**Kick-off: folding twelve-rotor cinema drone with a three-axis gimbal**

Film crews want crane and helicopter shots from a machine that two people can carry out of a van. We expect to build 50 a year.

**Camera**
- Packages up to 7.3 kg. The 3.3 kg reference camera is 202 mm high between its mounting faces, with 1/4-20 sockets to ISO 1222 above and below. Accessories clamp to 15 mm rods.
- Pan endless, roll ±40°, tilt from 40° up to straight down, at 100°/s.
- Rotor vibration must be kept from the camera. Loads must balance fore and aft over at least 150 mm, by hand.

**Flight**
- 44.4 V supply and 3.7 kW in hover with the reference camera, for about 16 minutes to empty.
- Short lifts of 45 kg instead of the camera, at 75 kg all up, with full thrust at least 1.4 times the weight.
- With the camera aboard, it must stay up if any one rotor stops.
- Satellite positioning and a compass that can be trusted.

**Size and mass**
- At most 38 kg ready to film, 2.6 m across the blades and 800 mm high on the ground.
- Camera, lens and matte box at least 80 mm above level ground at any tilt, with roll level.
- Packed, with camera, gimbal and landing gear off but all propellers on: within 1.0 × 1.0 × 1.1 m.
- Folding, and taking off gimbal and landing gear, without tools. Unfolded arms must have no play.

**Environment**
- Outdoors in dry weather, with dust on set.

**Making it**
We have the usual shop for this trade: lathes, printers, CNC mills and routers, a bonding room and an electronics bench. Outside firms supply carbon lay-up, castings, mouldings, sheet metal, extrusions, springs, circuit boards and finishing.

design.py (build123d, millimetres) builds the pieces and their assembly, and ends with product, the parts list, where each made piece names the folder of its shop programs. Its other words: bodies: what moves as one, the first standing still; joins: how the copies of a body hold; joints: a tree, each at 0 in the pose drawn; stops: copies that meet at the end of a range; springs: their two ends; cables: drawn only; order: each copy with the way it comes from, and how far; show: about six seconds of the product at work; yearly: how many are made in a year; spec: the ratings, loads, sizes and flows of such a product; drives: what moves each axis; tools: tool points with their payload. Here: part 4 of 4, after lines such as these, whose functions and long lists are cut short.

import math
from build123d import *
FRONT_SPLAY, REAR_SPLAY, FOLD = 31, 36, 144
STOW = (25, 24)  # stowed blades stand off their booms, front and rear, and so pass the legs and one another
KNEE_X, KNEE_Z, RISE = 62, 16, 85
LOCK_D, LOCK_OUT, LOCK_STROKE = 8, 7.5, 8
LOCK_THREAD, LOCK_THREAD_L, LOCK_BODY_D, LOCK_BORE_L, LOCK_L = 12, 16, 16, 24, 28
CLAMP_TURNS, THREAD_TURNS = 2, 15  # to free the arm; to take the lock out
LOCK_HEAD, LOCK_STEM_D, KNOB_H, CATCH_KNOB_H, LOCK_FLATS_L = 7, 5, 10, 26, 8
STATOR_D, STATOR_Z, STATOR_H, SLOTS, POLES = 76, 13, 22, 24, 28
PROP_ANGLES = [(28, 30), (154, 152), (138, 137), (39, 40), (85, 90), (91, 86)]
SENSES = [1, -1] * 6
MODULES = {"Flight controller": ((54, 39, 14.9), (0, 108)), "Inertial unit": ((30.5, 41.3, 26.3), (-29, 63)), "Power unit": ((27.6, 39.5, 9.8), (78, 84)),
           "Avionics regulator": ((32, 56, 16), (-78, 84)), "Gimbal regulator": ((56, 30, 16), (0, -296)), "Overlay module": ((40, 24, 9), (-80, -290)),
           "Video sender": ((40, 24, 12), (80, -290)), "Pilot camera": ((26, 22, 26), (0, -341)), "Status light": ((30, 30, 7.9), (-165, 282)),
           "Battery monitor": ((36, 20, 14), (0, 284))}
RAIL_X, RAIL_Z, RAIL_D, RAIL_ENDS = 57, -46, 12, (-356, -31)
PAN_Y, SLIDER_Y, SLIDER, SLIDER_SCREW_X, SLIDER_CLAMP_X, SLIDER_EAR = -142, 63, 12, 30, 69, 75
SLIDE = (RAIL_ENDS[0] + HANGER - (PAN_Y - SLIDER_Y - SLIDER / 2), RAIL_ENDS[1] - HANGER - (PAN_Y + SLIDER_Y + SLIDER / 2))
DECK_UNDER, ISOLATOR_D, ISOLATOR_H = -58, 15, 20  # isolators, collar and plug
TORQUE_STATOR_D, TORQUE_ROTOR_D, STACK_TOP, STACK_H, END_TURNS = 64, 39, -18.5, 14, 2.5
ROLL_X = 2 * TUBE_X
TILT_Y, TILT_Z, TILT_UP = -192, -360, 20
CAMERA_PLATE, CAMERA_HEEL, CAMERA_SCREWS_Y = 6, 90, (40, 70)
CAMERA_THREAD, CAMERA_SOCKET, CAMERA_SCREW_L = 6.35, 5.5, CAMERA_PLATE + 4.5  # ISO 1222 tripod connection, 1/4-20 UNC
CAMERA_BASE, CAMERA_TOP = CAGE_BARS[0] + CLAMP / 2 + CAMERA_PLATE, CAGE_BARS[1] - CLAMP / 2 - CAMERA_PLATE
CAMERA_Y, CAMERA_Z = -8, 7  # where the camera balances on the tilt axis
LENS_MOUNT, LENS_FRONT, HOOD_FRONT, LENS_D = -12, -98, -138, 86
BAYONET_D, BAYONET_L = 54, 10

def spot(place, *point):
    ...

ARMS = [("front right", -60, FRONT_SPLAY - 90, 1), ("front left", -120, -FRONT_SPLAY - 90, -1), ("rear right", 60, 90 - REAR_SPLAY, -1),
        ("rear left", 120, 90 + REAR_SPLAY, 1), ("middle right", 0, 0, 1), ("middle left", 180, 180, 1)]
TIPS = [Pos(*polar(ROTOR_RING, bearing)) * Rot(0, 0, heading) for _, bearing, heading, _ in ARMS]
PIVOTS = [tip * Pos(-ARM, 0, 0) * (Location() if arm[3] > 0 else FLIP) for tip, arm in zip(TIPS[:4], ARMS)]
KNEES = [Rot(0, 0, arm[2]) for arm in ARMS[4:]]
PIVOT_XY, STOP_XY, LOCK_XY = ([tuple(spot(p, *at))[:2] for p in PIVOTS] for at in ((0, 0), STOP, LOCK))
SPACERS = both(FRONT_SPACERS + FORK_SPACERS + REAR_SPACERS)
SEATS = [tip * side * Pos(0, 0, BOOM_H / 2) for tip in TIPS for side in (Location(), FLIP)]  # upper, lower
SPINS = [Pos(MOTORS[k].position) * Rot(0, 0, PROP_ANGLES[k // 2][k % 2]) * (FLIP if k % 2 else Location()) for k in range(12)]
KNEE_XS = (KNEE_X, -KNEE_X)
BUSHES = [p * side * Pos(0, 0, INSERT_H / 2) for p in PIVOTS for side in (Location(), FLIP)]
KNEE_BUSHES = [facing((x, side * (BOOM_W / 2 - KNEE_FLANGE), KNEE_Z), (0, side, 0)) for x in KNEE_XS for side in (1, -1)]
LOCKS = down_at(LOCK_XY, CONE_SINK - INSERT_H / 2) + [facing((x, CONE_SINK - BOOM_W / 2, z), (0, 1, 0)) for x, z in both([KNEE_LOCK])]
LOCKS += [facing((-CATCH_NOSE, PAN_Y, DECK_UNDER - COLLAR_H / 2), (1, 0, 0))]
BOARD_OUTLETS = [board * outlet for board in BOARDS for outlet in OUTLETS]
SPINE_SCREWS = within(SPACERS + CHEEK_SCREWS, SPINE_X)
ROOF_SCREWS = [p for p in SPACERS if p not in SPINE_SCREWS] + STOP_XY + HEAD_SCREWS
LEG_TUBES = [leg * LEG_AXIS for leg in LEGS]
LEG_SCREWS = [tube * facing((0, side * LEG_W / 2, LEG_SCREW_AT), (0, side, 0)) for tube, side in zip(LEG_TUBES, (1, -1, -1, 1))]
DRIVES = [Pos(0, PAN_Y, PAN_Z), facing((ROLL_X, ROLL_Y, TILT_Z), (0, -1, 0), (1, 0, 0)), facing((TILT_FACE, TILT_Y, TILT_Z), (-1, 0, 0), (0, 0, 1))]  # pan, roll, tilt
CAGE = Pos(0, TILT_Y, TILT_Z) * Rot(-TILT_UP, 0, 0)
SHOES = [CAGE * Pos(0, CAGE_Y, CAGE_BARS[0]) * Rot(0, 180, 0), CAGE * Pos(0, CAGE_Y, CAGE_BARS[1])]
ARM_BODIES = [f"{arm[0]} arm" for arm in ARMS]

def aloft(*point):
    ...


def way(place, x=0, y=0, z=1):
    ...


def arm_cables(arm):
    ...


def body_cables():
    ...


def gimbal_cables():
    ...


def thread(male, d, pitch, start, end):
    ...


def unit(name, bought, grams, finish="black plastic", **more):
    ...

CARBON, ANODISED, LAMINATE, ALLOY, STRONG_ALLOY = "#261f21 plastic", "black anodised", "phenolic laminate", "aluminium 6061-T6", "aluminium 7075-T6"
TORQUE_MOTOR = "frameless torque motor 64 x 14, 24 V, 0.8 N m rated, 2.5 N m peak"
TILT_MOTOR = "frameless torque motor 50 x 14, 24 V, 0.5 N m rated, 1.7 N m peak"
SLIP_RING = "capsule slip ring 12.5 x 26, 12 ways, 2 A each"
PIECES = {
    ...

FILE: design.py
    **unit("Gimbal plug", "ring target for a spring-contact connector, two poles, 8 A", 1.5),
    **unit("Tube plug", "ribbed plug for 25 x 1.5 tube", 2, "black rubber", material="TPE"),
    **unit("Yoke plug", "ribbed plug for 16 x 1.5 tube", 0.9, "black rubber", material="TPE"),
    **unit("Cage plug", "ribbed plug for 15 x 1 tube", 0.8, "black rubber", material="TPE"),
    **unit("Pan tie", "cable tie 3.6 x 140", 0.6, material="PA6", flexible=True),
    **unit("Yoke tie", "cable tie 3.6 x 100", 0.5, material="PA6", flexible=True),
    **unit("Flight controller", "flight controller, 12 outputs at 400 Hz, 2.4 GHz receiver, 5 W", 55),
    **unit("Inertial unit", "damped inertial measuring unit, CAN", 60),
    **unit("Power unit", "power management unit, 7 to 26 V", 28),
    **unit("Battery monitor", "battery monitor, 60 V, with two pack data ports, CAN", 15),
    **unit("Status light", "status light with Bluetooth, CAN", 15),
    **unit("Satellite receiver", "satellite receiver with compass, CAN", 35, "white plastic"),
    **unit("Avionics regulator", "step-down regulator, 60 V to 12 V 3 A", 40, ANODISED, material="aluminium"),
    **unit("Gimbal regulator", "step-down regulator, 60 V to 24 V 6 A and 12 V 1 A", 55, ANODISED, material="aluminium"),
    **unit("Overlay module", "video overlay module 12 V", 14),
    **unit("Video sender", "video transmitter 5.8 GHz 600 mW 12 V, with aerial", 28),
    **unit("Pilot camera", "pilot camera, 900 lines, 12 V", 16),
    **unit("Gimbal controller", "three-axis gimbal controller with motor drivers and receiver, 24 V 6 A", 90),
    **unit("Video link", "1080p60 video transmitter 24 V, with two aerials", 95),
    **unit("Cage sensor", "gimbal inertial sensor", 6),
    **unit("Isolator", "silicone bobbin isolator 15 x 20, M3 inserts", 5, "#3a3a3c rubber", material="silicone",
           threads=[thread(False, 3, 0.5, (0, 0, 0), (0, 0, 6.5)), thread(False, 3, 0.5, (0, 0, ISOLATOR_H), (0, 0, ISOLATOR_H - 6.5))]),
    **unit("Wire grommet", "rubber sleeve grommet 6 x 3 x 8", 0.2, "black rubber", material="rubber"),
    **unit("Tilt grommet", "rubber sleeve grommet 4.5 x 2.7 x 6", 0.1, "black rubber", material="rubber"),
    **unit("Slip ring case", SLIP_RING, 9),
    **unit("Slip ring rotor", SLIP_RING, 4),
    **unit("Torque stator", TORQUE_MOTOR, 150, "copper", material="steel"),
    **unit("Torque rotor", TORQUE_MOTOR, 60, "steel", material="steel"),
    **unit("Tilt stator", TILT_MOTOR, 95, "copper", material="steel"),
    **unit("Tilt rotor", TILT_MOTOR, 40, "steel", material="steel"),
    **unit("Encoder magnet", "multipole encoder ring magnet 31 x 26 x 3", 3, material="steel"),
    **unit("Encoder board", "off-axis magnetic encoder board, 14 bit, 5 V", 4, "green plastic"),
    **unit("Camera", "cinema camera with side grip and risers", 2400, "#232325 plastic",
           threads=[thread(False, BAYONET_D, 1, (0, LENS_MOUNT, 0), (0, LENS_MOUNT + BAYONET_L + 2, 0)),
                    *[thread(False, CAMERA_THREAD, 1.27, (0, y, z - CAMERA_Z), (0, y, z - CAMERA_Z + depth))
                      for z, depth, places in ((CAMERA_BASE, CAMERA_SOCKET, CAMERA_SCREWS_Y), (CAMERA_TOP, -CAMERA_SOCKET, CAMERA_SCREWS_Y[:1])) for y in places]]),
    **unit("Lens", "cinema lens", 700, "#15161a plastic", threads=[thread(True, BAYONET_D, 1, (0, 0, 0), (0, 0, -BAYONET_L))]),
    **unit("Matte box", "clip-on matte box", 200, "#232325 plastic"),
}


def copies(name, count=1, group=0):
    """The names of one group of count copies."""
    return [f"{name}-{group * count + k + 1}" for k in range(count)]


def one(*names, group=0):
    return [f"{name}-{group + 1}" for name in names]


# ---- Bodies, joins and joints
ROTORS = [f"{arm[0]} {place} rotor" for arm in ARMS for place in ("upper", "lower")]
LOCK_NAMES = [f"{arm[0]} lock" for arm in ARMS] + ["gimbal catch"]
CLAMP_NAMES, FOLD_NAMES = ([f"{arm[0]} {what}" for arm in ARMS] for what in ("clamp", "fold"))
PINS, KNOBS, HOUSINGS = (copies(f"Lock {part}", 6) + one(f"Catch {part}") for part in ("pin", "knob", "housing"))
PIN_CARRIERS, HANGERS = CLAMP_NAMES + ["carriage"], one("Nose hanger", "Rail hanger")
CASES, COVERS, STATORS, MAGNETS = zip(*[one("Drive housing", "Drive cover", "Torque stator", "Torque rotor", group=k) for k in (0, 1)], one("Tilt bracket", "Tilt cover", "Tilt stator", "Tilt rotor"))
GROMMETS = [one("Wire grommet", group=0), one("Wire grommet", group=1), []]
PROPS = [f"{'Anticlockwise' if sense > 0 else 'Clockwise'} propeller-{k // 2 + 1}" for k, sense in enumerate(SENSES)]
BOOMS, ROOTS = copies("Short boom", 4) + copies("Long boom", 2), copies("Root insert", 4) + copies("Knuckle", 2)
ARM_BUSHES = [copies("Pivot bush", 2, arm) for arm in range(4)] + [copies("Knee bush", 2, arm) for arm in range(2)]
ARM_SCREWS = [copies("Root screw", 2, arm) for arm in range(4)] + [copies("Cross screw", 2, arm) for arm in range(2)]


def arm_copies(arm):
    counts = {"Tip insert": 1, "Speed controller": 2, "Motor plug": 2, "Motor plate": 2, "Tip screw": 8, "Tip post": 2, "Post screw": 4, "Motor screw": 8, "Motor base": 2, "Motor stator": 2, "Motor bearing": 4}
    return [BOOMS[arm], ROOTS[arm], *ARM_BUSHES[arm], *ARM_SCREWS[arm], *[c for name, count in counts.items() for c in copies(name, count, arm)]]


def drive_case(k):
    return [CASES[k], COVERS[k], STATORS[k], *GROMMETS[k], *one("Encoder board", group=k)] + copies("Drive outer race", 2, k) + copies("Encoder screw", 2, k)


def drive_output(k):
    return [MAGNETS[k], *one("Drive shaft", "Ring nut", "Encoder magnet", group=k)] + copies("Drive inner race", 2, k) + (one("Stop pin", group=k - 1) if k else [])


BODIES = {
    "frame": one("Floor plate"),
    **{name: arm_copies(arm) for arm, name in enumerate(ARM_BODIES)},
    **{name: one("Motor shaft", "Motor can", "Motor cap", "Prop cover", group=k) + [PROPS[k]] + copies("Prop screw", 2, k) for k, name in enumerate(ROTORS)},
    **{name: one("Lock housing", "Lock spring", group=k) for k, name in enumerate(CLAMP_NAMES)},
    **{name: [PINS[k], KNOBS[k]] for k, name in enumerate(LOCK_NAMES)},
    "carriage": [*copies("Slider", 2), *copies("Slider screw", 4), *copies("Carriage screw", 4), *copies("Isolator", 8), *copies("Isolator screw", 8), *copies("Deck screw", 11),
                 *one("Carriage plate", "Isolated deck", "Release collar", "Thumb screw", "Release plug", "Slip ring case", "Gimbal socket", "Gimbal plug", "Catch housing"), "Lock spring-7",
                 *copies("Flange screw", 4), *drive_output(0)],
    "pan arm": [*drive_case(0), *drive_case(1), *copies("Tube mount", 2), *copies("Mount screw", 8), *copies("Tube screw", 4), *copies("Pan tie", 2), *copies("Tube plug", 2),
                *copies("Keeper screw", 2), *copies("Keeper nut", 2), *one("Slip ring rotor", "Pan tube", "Elbow", "Post tube", "Gimbal controller", "Video link")],
    "yoke": [*drive_output(1), *drive_case(2), *copies("Flange screw", 4, 1), *copies("Yoke tube", 2), *copies("Yoke screw", 2), *copies("Cap screw", 4), *copies("Yoke tie", 2), *copies("Yoke plug", 2),
             *one("Roll beam", "Idler bracket", "Idler outer race", "Drive cap", "Tilt grommet")],
    "cage": [*drive_output(2), *copies("Tilt clamp", 2), *copies("Hub screw", 4), *copies("Clamp screw", 4), *copies("Cage upright", 2), *copies("Cage plug", 4), *copies("Cage bar", 2), *copies("Cage corner", 4),
             *copies("Corner screw", 4), *copies("Camera shoe", 2), *copies("Camera plate", 2), *copies("Plate screw", 4), *copies("Camera screw", 3),
             *one("Idler inner race", "Stub axle", "Axle nut", "Cage sensor", "Camera", "Lens", "Matte box")],
}

JOINS = [
    *[[root, tube, "glue"] for root, tube in zip(ROOTS, BOOMS)],
    *[[bush, ROOTS[arm], "press"] for arm in range(6) for bush in ARM_BUSHES[arm]],
    *[[wall, plate, "glue"] for wall in copies("Front wall", 2) for plate in one("Floor plate", "Arch plate", "Fork plate", "Cross web", "Lock cheek")],
    *[[wall, plate, "glue"] for wall in copies("Rear wall", 2) for plate in [*one("Floor plate", "Fork plate", "Plain cheek"), "Cross web-2"]],
    *[[web, plate, "glue"] for web, roof in zip(copies("Cross web", 2), one("Arch plate", "Fork plate")) for plate in ("Floor plate-1", roof)],
    *[[plate, "Fork plate-1", "glue"] for plate in one("Arch plate", "Stop block")],
    *[[*one("Foot", "Leg", group=k), "press"] for k in range(4)],
    *[[case, f"Tip insert-{arm + 1}", "glue"] for arm in range(6) for case in copies("Speed controller", 2, arm)],  # heat-conducting adhesive; the insert goes in with heat-conducting paste
    *[[part, f"Distribution board-{k + 1}", "solder"] for k in range(2) for part in copies("Controller socket", 6, k) + copies("Board terminal", 2, k)],
    *[[f"{name}-1", "Floor plate-1", "glue"] for name in MODULES],  # foam tape that peels off
    *[[clip, "Floor plate-1", "glue"] for clip in copies("Wire clip", 4) + copies("Trunk clip", 2)],
    *[[*one(a, b), "glue"] for a, b in (("Gimbal controller", "Elbow"), ("Video link", "Elbow"))],  # foam tape that peels off
    *[[*one(a, b), "glue"] for a, b in (("Gimbal socket", "Isolated deck"), ("Gimbal plug", "Release plug"))],
    ["Cage sensor-1", "Camera shoe-2", "glue"],  # foam tape that peels off
    *[[*one(a, b), "glue"] for a, b in (("Satellite receiver", "Antenna cup"), ("Antenna dome", "Antenna cup"), ("Slip ring case", "Drive shaft"),
                                        ("Slip ring rotor", "Tube mount"))],  # silicone that gives, and is cut for a repair
    *[[*one(a, b, group=k), "press"] for a, b, count in (("Power plug", "Power socket", 2), ("Controller plug", "Controller socket", 12), ("Motor plug", "Speed controller", 12))
      for k in range(count)],  # sprung contacts that a hand pulls apart
    *[[tie, f"{arm} tube-1", "tie"] for arm in ("Pan", "Yoke") for tie in copies(f"{arm} tie", 2)],
    *[[strap, pack, "tie"] for strap in copies("Battery strap", 2) for pack in [*copies("Battery pack", 2), "Battery tray-1"]],  # hook and loop
    *[[rail, hanger, "glue"] for rail in copies("Rail", 2) for hanger in HANGERS],
    *[[plug, tube, "press"] for plug, tube in zip(copies("Tube plug", 2) + copies("Yoke plug", 2), one("Pan tube", "Post tube") + copies("Yoke tube", 2))],
    *[[plug, f"Cage upright-{k % 2 + 1}", "press"] for k, plug in enumerate(copies("Cage plug", 4))],
    *[[tube, "Elbow-1", "glue"] for tube in one("Pan tube", "Post tube")],
    *[[a, b, "glue"] for k in range(3) for a, b in ((STATORS[k], CASES[k]), (MAGNETS[k], f"Drive shaft-{k + 1}"), one("Encoder magnet", "Ring nut", group=k))],
    *[[grommet, COVERS[k], "glue"] for k in range(3) for grommet in GROMMETS[k]],
    *[[race, seat, "press"] for k in range(3) for race, seat in zip(copies("Drive outer race", 2, k), (CASES[k], COVERS[k]))],
    *[[f"Stop pin-{k}", f"Drive shaft-{k + 1}", "press"] for k in (1, 2)],
    ["Wire grommet-3", "Antenna mast-1", "glue"],
    ["Tilt grommet-1", "Tilt bracket-1", "glue"],
    ["Idler outer race-1", "Idler bracket-1", "press"],
    *[[tube, seat, "glue"] for tube, seat in zip(copies("Yoke tube", 2), one("Tilt bracket", "Idler bracket"))],
    *[["Roll beam-1", tube, "clamp"] for tube in copies("Yoke tube", 2)],
    *[[corner, f"Cage bar-{k // 2 + 1}", "glue"] for k, corner in enumerate(copies("Cage corner", 4))],
    *[[corner, f"Cage upright-{k % 2 + 1}", "clamp"] for k, corner in enumerate(copies("Cage corner", 4))],
    *[[*one(a, b, group=k), "clamp"] for k in range(2) for a, b in (("Tilt clamp", "Cage upright"), ("Camera shoe", "Cage bar"))],
    *[[a, b, "clamp"] for a, b in (one("Release collar", "Release plug"), one("Tube mount", "Pan tube"), ("Tube mount-2", "Post tube-1"))],
    [*one("Matte box", "Lens"), "clamp"],
]


def stowed(arm):
    """The blades of a front or rear arm, turned so that they pass those of the other."""
    heading = ARMS[arm][2] - STOW[arm // 2] * (1, -1)[arm % 2]
    return {ROTORS[2 * arm + k]: (heading - PROP_ANGLES[arm][k]) * SENSES[2 * arm + k] % 180 for k in (0, 1)}


def released(arm):
    return {CLAMP_NAMES[arm]: 360 * CLAMP_TURNS, LOCK_NAMES[arm]: LOCK_STROKE}


def fold_joint(arm):
    first = released(arm)
    if arm < 4:  # the middle arm goes up first, then the rear one swings in, then the front one; the craft stays on its legs
        first |= {**released(4 + arm % 2), FOLD_NAMES[4 + arm % 2]: RISE, **stowed(arm)}
        if arm < 2:
            first |= {**released(arm + 2), **stowed(arm + 2), FOLD_NAMES[arm + 2]: FOLD}
        at, axis, end = aloft(*PIVOT_XY[arm], 0), [0, 0, ARMS[arm][3]], FOLD
    else:
        at, axis, end = aloft(KNEE_XS[arm - 4], 0, KNEE_Z), way(KNEES[arm - 4], 0, -1, 0), RISE
    return {"name": FOLD_NAMES[arm], "type": "hinge", "on": "frame", "moves": ARM_BODIES[arm], "at": at, "axis": axis, "range": [0, end], "after": first, "holds_by": [PINS[arm], ROOTS[arm]]}


JOINTS = [
    *[fold_joint(arm) for arm in range(6)],
    *[{"name": name, "type": "screw", "pitch": 1, "on": "frame", "moves": name, "at": aloft(LOCKS[k].position), "axis": way(LOCKS[k], z=-1), "range": [0, 360 * THREAD_TURNS], "comes_out": True}
      for k, name in enumerate(CLAMP_NAMES)],
    *[{"name": name, "type": "slide", "on": PIN_CARRIERS[k], "moves": name, "at": aloft(LOCKS[k].position), "axis": way(LOCKS[k], z=-1), "range": [0, LOCK_STROKE]}
      for k, name in enumerate(LOCK_NAMES)],
    *[{"name": name, "type": "hinge", "on": ARM_BODIES[k // 2], "moves": name, "at": aloft(spot(SPINS[k], 0, 0, STATOR_Z)), "axis": [0, 0, SENSES[k]]} for k, name in enumerate(ROTORS)],
    {"name": "slide", "type": "slide", "on": "frame", "moves": "carriage", "at": aloft(RAIL_X, PAN_Y, RAIL_Z), "axis": [0, 1, 0], "range": list(SLIDE), "holds_by": one("Slider", "Rail")},
    {"name": "pan", "type": "hinge", "on": "carriage", "moves": "pan arm", "at": aloft(spot(DRIVES[0], 0, 0, STACK_TOP)), "axis": [0, 0, 1]},
    {"name": "roll", "type": "hinge", "on": "pan arm", "moves": "yoke", "at": aloft(spot(DRIVES[1], 0, 0, STACK_TOP)), "axis": [0, 1, 0], "range": [-45, 45]},
    {"name": "tilt", "type": "hinge", "on": "yoke", "moves": "cage", "at": aloft(CAGE.position), "axis": [1, 0, 0], "range": [TILT_UP - 45, TILT_UP + 90]},
]

STOPS = [
    *[{"joint": f"{ARMS[arm][0]} fold", "at": at, "between": [ROOTS[arm], f"Stop post-{arm + 1}"]} for arm in range(4) for at in (0, FOLD)],
    *[{"joint": f"{ARMS[arm][0]} fold", "at": at, "between": [ROOTS[arm], stop]} for arm in (4, 5) for at, stop in ((0, "Stop block-1"), (RISE, "Fork plate-1"))],
    *[{"joint": name, "at": 0, "between": [HOUSINGS[k], ROOTS[k]]} for k, name in enumerate(CLAMP_NAMES)],
    *[{"joint": name, "at": at, "between": [mover, HOUSINGS[k]]} for k, name in enumerate(LOCK_NAMES) for at, mover in ((0, KNOBS[k]), (LOCK_STROKE, PINS[k]))],
    *[{"joint": "slide", "at": at, "between": [f"Slider-{k + 1}", HANGERS[k]]} for k, at in enumerate(SLIDE)],
]


# ---- Order of assembly
ABOVE, BELOW, AHEAD, BEHIND, RIGHT, LEFT = [0, 0, 1], [0, 0, -1], [0, -1, 0], [0, 1, 0], [1, 0, 0], [-1, 0, 0]


def put(names, source=None, travel=40):
    return {"put": names, "from": source, "travel": travel} if source else {"put": names}


def built(name, steps, source, travel):
    """A group that is built aside, then put in."""
    return [{"group": name, "steps": steps}, put(["@" + name], source, travel)]


def boom_steps(arm):
    bushes = [put([bush], way((BUSHES + KNEE_BUSHES)[2 * arm + k]), 15) for k, bush in enumerate(ARM_BUSHES[arm])]
    sides = [way(PIVOTS[arm], 0, -1, 0)] * 2 if arm < 4 else [way(KNEES[arm - 4], 0, side, 0) for side in (1, -1)]
    steps = [put([BOOMS[arm]]), put([ROOTS[arm]], way(TIPS[arm], -1, 0, 0), 60), *bushes, *[put([screw], side, 15) for screw, side in zip(ARM_SCREWS[arm], sides)]]
    return built(f"boom {arm + 1}", steps, ABOVE if arm < 4 else way(TIPS[arm], 1, 0, 0), 130)


def board_steps(k):
    return built(f"board {k + 1}", [put(one("Distribution board", group=k)), put(copies("Controller socket", 6, k) + copies("Board terminal", 2, k), ABOVE, 20)], ABOVE, 70)


def tip_steps(arm):
    steps = built(f"tip {arm + 1}", [put(copies("Tip insert", 1, arm)), put(copies("Speed controller", 2, arm), way(TIPS[arm], 0, 1, 0))], way(TIPS[arm], 1, 0, 0), 100)
    for k in (2 * arm, 2 * arm + 1):
        out, motor = way(SEATS[k]), one("Motor base", "Motor stator", "Motor shaft", "Motor can", "Motor cap", group=k) + copies("Motor bearing", 2, k)
        steps += built(f"motor {k + 1}", [put(one("Motor plate", group=k)), put(motor, out), put(copies("Motor screw", 4, k), way(SEATS[k], z=-1), 20)], out, 40)
        steps += [put(copies("Tip screw", 4, k), out, 70)]
        if k % 2 == 0:
            steps += [put(copies("Tip post", 2, arm), BELOW, 70)]
        steps += [put(copies("Post screw", 2, k), out, 70)]
    return steps + [put(copies("Motor plug", 2, arm), way(TIPS[arm], 1, 0, 0), 120)]


def lock_steps(k):
    nose, back = way(LOCKS[k]), way(LOCKS[k], z=-1)
    steps = [put([HOUSINGS[k]]), put(one("Lock spring", group=k), nose, 30), put([PINS[k]], nose, 45), put([KNOBS[k]], back, 15)]
    return built(f"lock {k + 1}", steps, back, 30)


def leg_steps(k):
    down = way(LEG_TUBES[k])
    return [put(one("Leg", group=k), down, 70), put(one("Leg screw", group=k), way(LEG_SCREWS[k]), 20), put(one("Foot", group=k), down, 30)]


def drive_steps(k):
    front, back = way(DRIVES[k]), way(DRIVES[k], z=-1)
    races = [one("Drive inner race", "Drive outer race", group=2 * k + end) for end in (0, 1)]
    part = lambda name, source, travel=60: put(one(name, group=k), source, travel)
    return [put([CASES[k]]), put(races[0], front, 15), put([STATORS[k]], back, 60), part("Drive shaft", front), *([put(one("Stop pin", group=k - 1), front, 15)] if k else []),
            *[put([name], back, 60) for name in (MAGNETS[k], COVERS[k], *GROMMETS[k])], put(races[1], back, 25), part("Ring nut", back), part("Encoder magnet", back), part("Encoder board", back),
            put(copies("Encoder screw", 2, k), back, 25)]


def mount_steps(k):
    back = way(DRIVES[k], z=-1)
    return [put(one("Tube mount", group=k), back), put(copies("Mount screw", 4, k), back, 70)]


def bar_steps(k):
    steps = [put(one("Cage bar", group=k)), put(one("Camera shoe", group=k), RIGHT, 150), put([f"Cage corner-{2 * k + 1}"], RIGHT), put([f"Cage corner-{2 * k + 2}"], LEFT),
             put([f"Clamp screw-{k + 3}"], way(SHOES[k]), 30), put(one("Camera plate", group=k), way(SHOES[k], z=-1)), put(copies("Plate screw", 2, k), way(SHOES[k]))]
    if k:
        steps += [put(one("Cage sensor"), way(CAGE, 0, 1, 0))]
    return built(f"bar {k + 1}", steps, way(SHOES[k]), 45) + [put(copies("Corner screw", 2, k), way(CAGE, 0, -1, 0), 30)]


ORDER = [
    put(one("Floor plate")),
    put(one("Lock cheek", "Plain cheek") + copies("Spacer", len(SPACERS)) + copies("Stop post", 4), ABOVE, 70), put(copies("Hinge shoe", 4), BELOW),
    put(copies("Floor screw", len(SPACERS)) + copies("Shoe screw", 4), BELOW), put(one("Lifting eye"), BELOW), put(copies("Eye screw", 4), BELOW),
    *boom_steps(4), *boom_steps(5), put(copies("Knee bolt", 2), AHEAD, 80), put(copies("Pivot washer", 2, 2), BEHIND, 20), put(copies("Pivot nut", 2, 2), BEHIND, 20), *lock_steps(4), *lock_steps(5),
    put(copies("Board spacer", 8), ABOVE, 70), *board_steps(0), *board_steps(1), put(copies("Board screw", 8), ABOVE, 70), put(copies("Board nut", 8), BELOW, 20),
    put(copies("Wire clip", 4) + copies("Trunk clip", 2), ABOVE, 70), put(copies("Power socket", 2), BELOW, 60), put(copies("Power screw", 4), ABOVE, 70), put(copies("Power nut", 4), BELOW, 20),
    put(copies("Leg bracket", 4) + copies("Tray post", 4), BELOW, 70), put(copies("Bracket screw", 8) + copies("Tray screw", 4), ABOVE, 70),
    put(one("Battery tray"), BELOW), put(copies("Tray screw", 4, 1), BELOW, 20),
    *built("slide", [put(one("Carriage plate")), put(copies("Slider", 2) + copies("Isolator", 8), ABOVE, 50), put(copies("Carriage screw", 4) + copies("Isolator screw", 8), BELOW, 20),
                     put(one("Release collar"), ABOVE, 50), put(one("Isolated deck"), ABOVE), put(copies("Deck screw", 11) + one("Gimbal socket"), ABOVE),
                     put(copies("Rail", 2), AHEAD, 340), put(HANGERS[:1], AHEAD, 20), put(HANGERS[1:], BEHIND, 20), put(copies("Slider screw", 4), BELOW, 50)], BELOW, 60),
    put(copies("Hanger screw", 4), ABOVE, 70),
    put(one(*[name for name in MODULES if name != "Status light"]), ABOVE, 70), put(one("Status light"), BELOW),
    put(copies("Cross web", 2), ABOVE, 70), put(copies("Front wall", 2) + copies("Rear wall", 2), ABOVE, 70),
    *[{"put": [link], "path": [[0, 0, 5], [0, -45, 0], [0, 0, 70]]} for link in copies("Bus link", 2)],
    put(one("Main fuse") + copies("Cable lug", 4), ABOVE, 70), put(copies("Bus screw", 8), ABOVE, 70),
    *[step for arm in range(4) for step in boom_steps(arm)], put(copies("Pivot sleeve", 4), ABOVE, 70),
    *[{"put": [plug], "path": [[round(14 * v) for v in way(outlet)], [0, 0, 70]]} for plug, outlet in zip(copies("Controller plug", 12), BOARD_OUTLETS)],
    put(one("Arch plate"), ABOVE), *built("fork", [put(one("Fork plate")), put(one("Stop block"), BELOW, 10)], ABOVE, 40),
    *built("spine", [put(one("Spine plate")), put(one("Antenna mast"), ABOVE), put(copies("Mast screw", 2) + ["Wire grommet-3"], BELOW, 20)], ABOVE, 40),
    put(copies("Spine screw", len(SPINE_SCREWS)) + copies("Roof screw", len(ROOF_SCREWS)), ABOVE),
    put(copies("Pivot bolt", 4), ABOVE, 90), put(copies("Pivot washer", 4), BELOW, 20), put(copies("Pivot nut", 4), BELOW, 20),
    *[step for k in range(4) for step in lock_steps(k) + leg_steps(k)],
    put(one("Antenna cup"), ABOVE), put(copies("Cup screw", 2), ABOVE), put(one("Satellite receiver"), ABOVE), put(one("Antenna dome"), ABOVE),
    *[step for arm in range(6) for step in tip_steps(arm)],
    *built("pan drive", [*drive_steps(0), put(one("Release plug"), ABOVE), put(copies("Flange screw", 4), ABOVE), put(one("Slip ring case", "Slip ring rotor"), ABOVE, 80),
                         put(one("Gimbal plug"), ABOVE), *mount_steps(0)], BELOW, 60),
    put(one("Thumb screw"), RIGHT, 80), *lock_steps(6),
    *built("pan arm", [put(one("Elbow")), put(one("Pan tube"), AHEAD), put(one("Post tube"), BELOW), put(one("Gimbal controller"), BEHIND), put(one("Video link"), LEFT)], BEHIND, 90),
    put(copies("Tube screw", 2), BELOW),
    *built("roll drive", [*drive_steps(1), *mount_steps(1)], BELOW, 90), put(copies("Tube screw", 2, 1), BEHIND), put(copies("Keeper screw", 2), RIGHT), put(copies("Keeper nut", 2), LEFT, 20),
    *built("yoke", [put(one("Roll beam")), put(copies("Yoke tube", 2), AHEAD), put(one("Idler bracket"), AHEAD), put(one("Idler inner race", "Idler outer race"), LEFT, 25),
                    put(one("Stub axle"), RIGHT), put(one("Axle nut"), LEFT, 20)], AHEAD, 40),
    put(copies("Flange screw", 4, 1), AHEAD),

    *built("tilt drive", [*drive_steps(2), put(one("Tilt grommet"), BEHIND, 15), put(one("Drive cap"), RIGHT), put(copies("Cap screw", 4), RIGHT)], AHEAD, 40),
    *[put(names, inward) for k, inward in enumerate((LEFT, RIGHT)) for names in (one("Tilt clamp", group=k), copies("Hub screw", 2, k))],
    put(copies("Cage upright", 2), way(CAGE, z=-1), 170), put(["Clamp screw-1"], LEFT), put(["Clamp screw-2"], RIGHT),
    *bar_steps(0), *bar_steps(1), put(copies("Yoke screw", 2), ABOVE), put(copies("Cage plug", 2), way(CAGE, z=-1), 15), put(copies("Cage plug", 2, 1), way(CAGE), 15),
    put(["Tube plug-1"], AHEAD, 15), put(["Tube plug-2"], BELOW, 15), put(copies("Yoke plug", 2), BEHIND, 15), {"put": copies("Pan tie", 2) + copies("Yoke tie", 2), "in_place": "tied"},
    put(one("Camera"), way(CAGE, 0, -1, 0), 150), put(copies("Camera screw", 2), way(CAGE, z=-1), 30), put(["Camera screw-3"], way(CAGE), 30),
    put(one("Lens"), way(CAGE, 0, -1, 0)), put(one("Matte box"), way(CAGE, 0, -1, 0)),
    *[put(names, source) for half, source in ((0, ABOVE), (1, BELOW))
      for names in (PROPS[half::2], copies("Prop cover", 12)[half::2], [c for k in range(half, 12, 2) for c in copies("Prop screw", 2, k)])],
    put(["Battery pack-1"], RIGHT, 120), put(["Battery pack-2"], LEFT, 120), {"put": copies("Battery strap", 2), "in_place": "wound"}, put(copies("Power plug", 2), BELOW, 20),
]


def flight(turns, pan, roll, tilt):
    return {"move": {**{name: 360 * turns for name in ROTORS}, "pan": pan, "roll": roll, "tilt": tilt}, "seconds": 1.1, "steady": True}


def locks(share):
    return {"move": {name: share * value for arm in range(6) for name, value in released(arm).items()}, "seconds": 0.2}


def rigging(swing, rise, slide):
    return {"move": {**{name: swing if k < 4 else rise for k, name in enumerate(FOLD_NAMES)}, "slide": slide}, "seconds": 0.9}


product = {
    "name": "Twelve-rotor folding cinema drone",
    "yearly": 50,
    "pieces": PIECES,
    "bodies": BODIES,
    "joins": JOINS,
    "joints": JOINTS,
    "stops": STOPS,
    "springs": [{"copy": f"Lock spring-{k + 1}", "from": [PIN_CARRIERS[k], aloft(spot(LOCKS[k], 0, 0, -LOCK_BORE_L))], "to": [name, aloft(spot(LOCKS[k], 0, 0, -LOCK_HEAD))]}
                for k, name in enumerate(LOCK_NAMES)],
    "drives": [*[{"joint": name, "by": one("Motor stator", "Motor can", group=k), "rated": 2.5, "peak": 4.8, "speed": 4300 * 6} for k, name in enumerate(ROTORS)],
               *[{"joint": name, "by": [STATORS[k], MAGNETS[k]], "rated": rated, "peak": peak, "speed": 100}
                 for k, (name, rated, peak) in enumerate((("pan", 0.8, 2.5), ("roll", 0.8, 2.5), ("tilt", 0.5, 1.7)))]],
    "tools": [{"on": "Camera plate-1", "at": aloft(ROLL_X, TILT_Y, TILT_Z), "payload_kg": 7.3}],
    #   Pack leads of 50 mm2 end in anti-spark plugs; the fuse is bolted across the sockets' rear posts, and copper links of 48 mm2 join their front posts to the rear board's terminals.
    #   From the same terminals a twisted pair of 25 mm2 takes half the current on to the front board, so that each board carries 360 A at most.
    # Battery monitor: reads the bus at the rear board's fused sense plug, and cells, current and temperature of each pack at its socket's signal pins; by CAN it gives
    #   the flight controller what it needs to warn, fly home and land.
    # 12 V 3 A: avionics regulator, from the rear board's fused plug, to the power unit and the flight controller, which has one signal lead
    #   to each speed controller and CAN leads to the inertial unit, the satellite receiver and the status light.
    # 24 V 6 A: gimbal regulator, from the front board's fused plug, through the deck's spring contacts and the slip ring to the gimbal controller.
    #   From there one lead runs to each torque motor and each encoder, to the cage sensor, to the camera and to the video link.
    # 12 V 1 A: the same regulator, to the pilot camera and the overlay module, and on to the video sender. The overlay reads the bus at the front board's fused sense plug.
    # There are no brakes and no stop button: the radio disarms the drives, and pulling either plug opens the bus.
    "cables": [*body_cables(), *[c for arm in range(6) for c in arm_cables(arm)], *gimbal_cables()],
    "order": ORDER,
    "show": [locks(1), rigging(45, 60, -50), rigging(0, 0, 0), locks(0),
             flight(3, 50, 15, 40), flight(6, 0, 0, TILT_UP + 90), flight(9, -70, -25, 20), flight(12, 0, 0, 0)],
    "spec": {"grams": 19300 + 5200 + 2200 + 3300,
             "volts": 44.4, "watts": 3700, "run_hours": 0.27,
             "loads": [{"on": f"Tip insert-{arm + 1}", "newtons": 123, "way": ABOVE} for arm in (0, 4)]},  # a rotor pair's lift at 75 kg, with the safe payload aboard
}
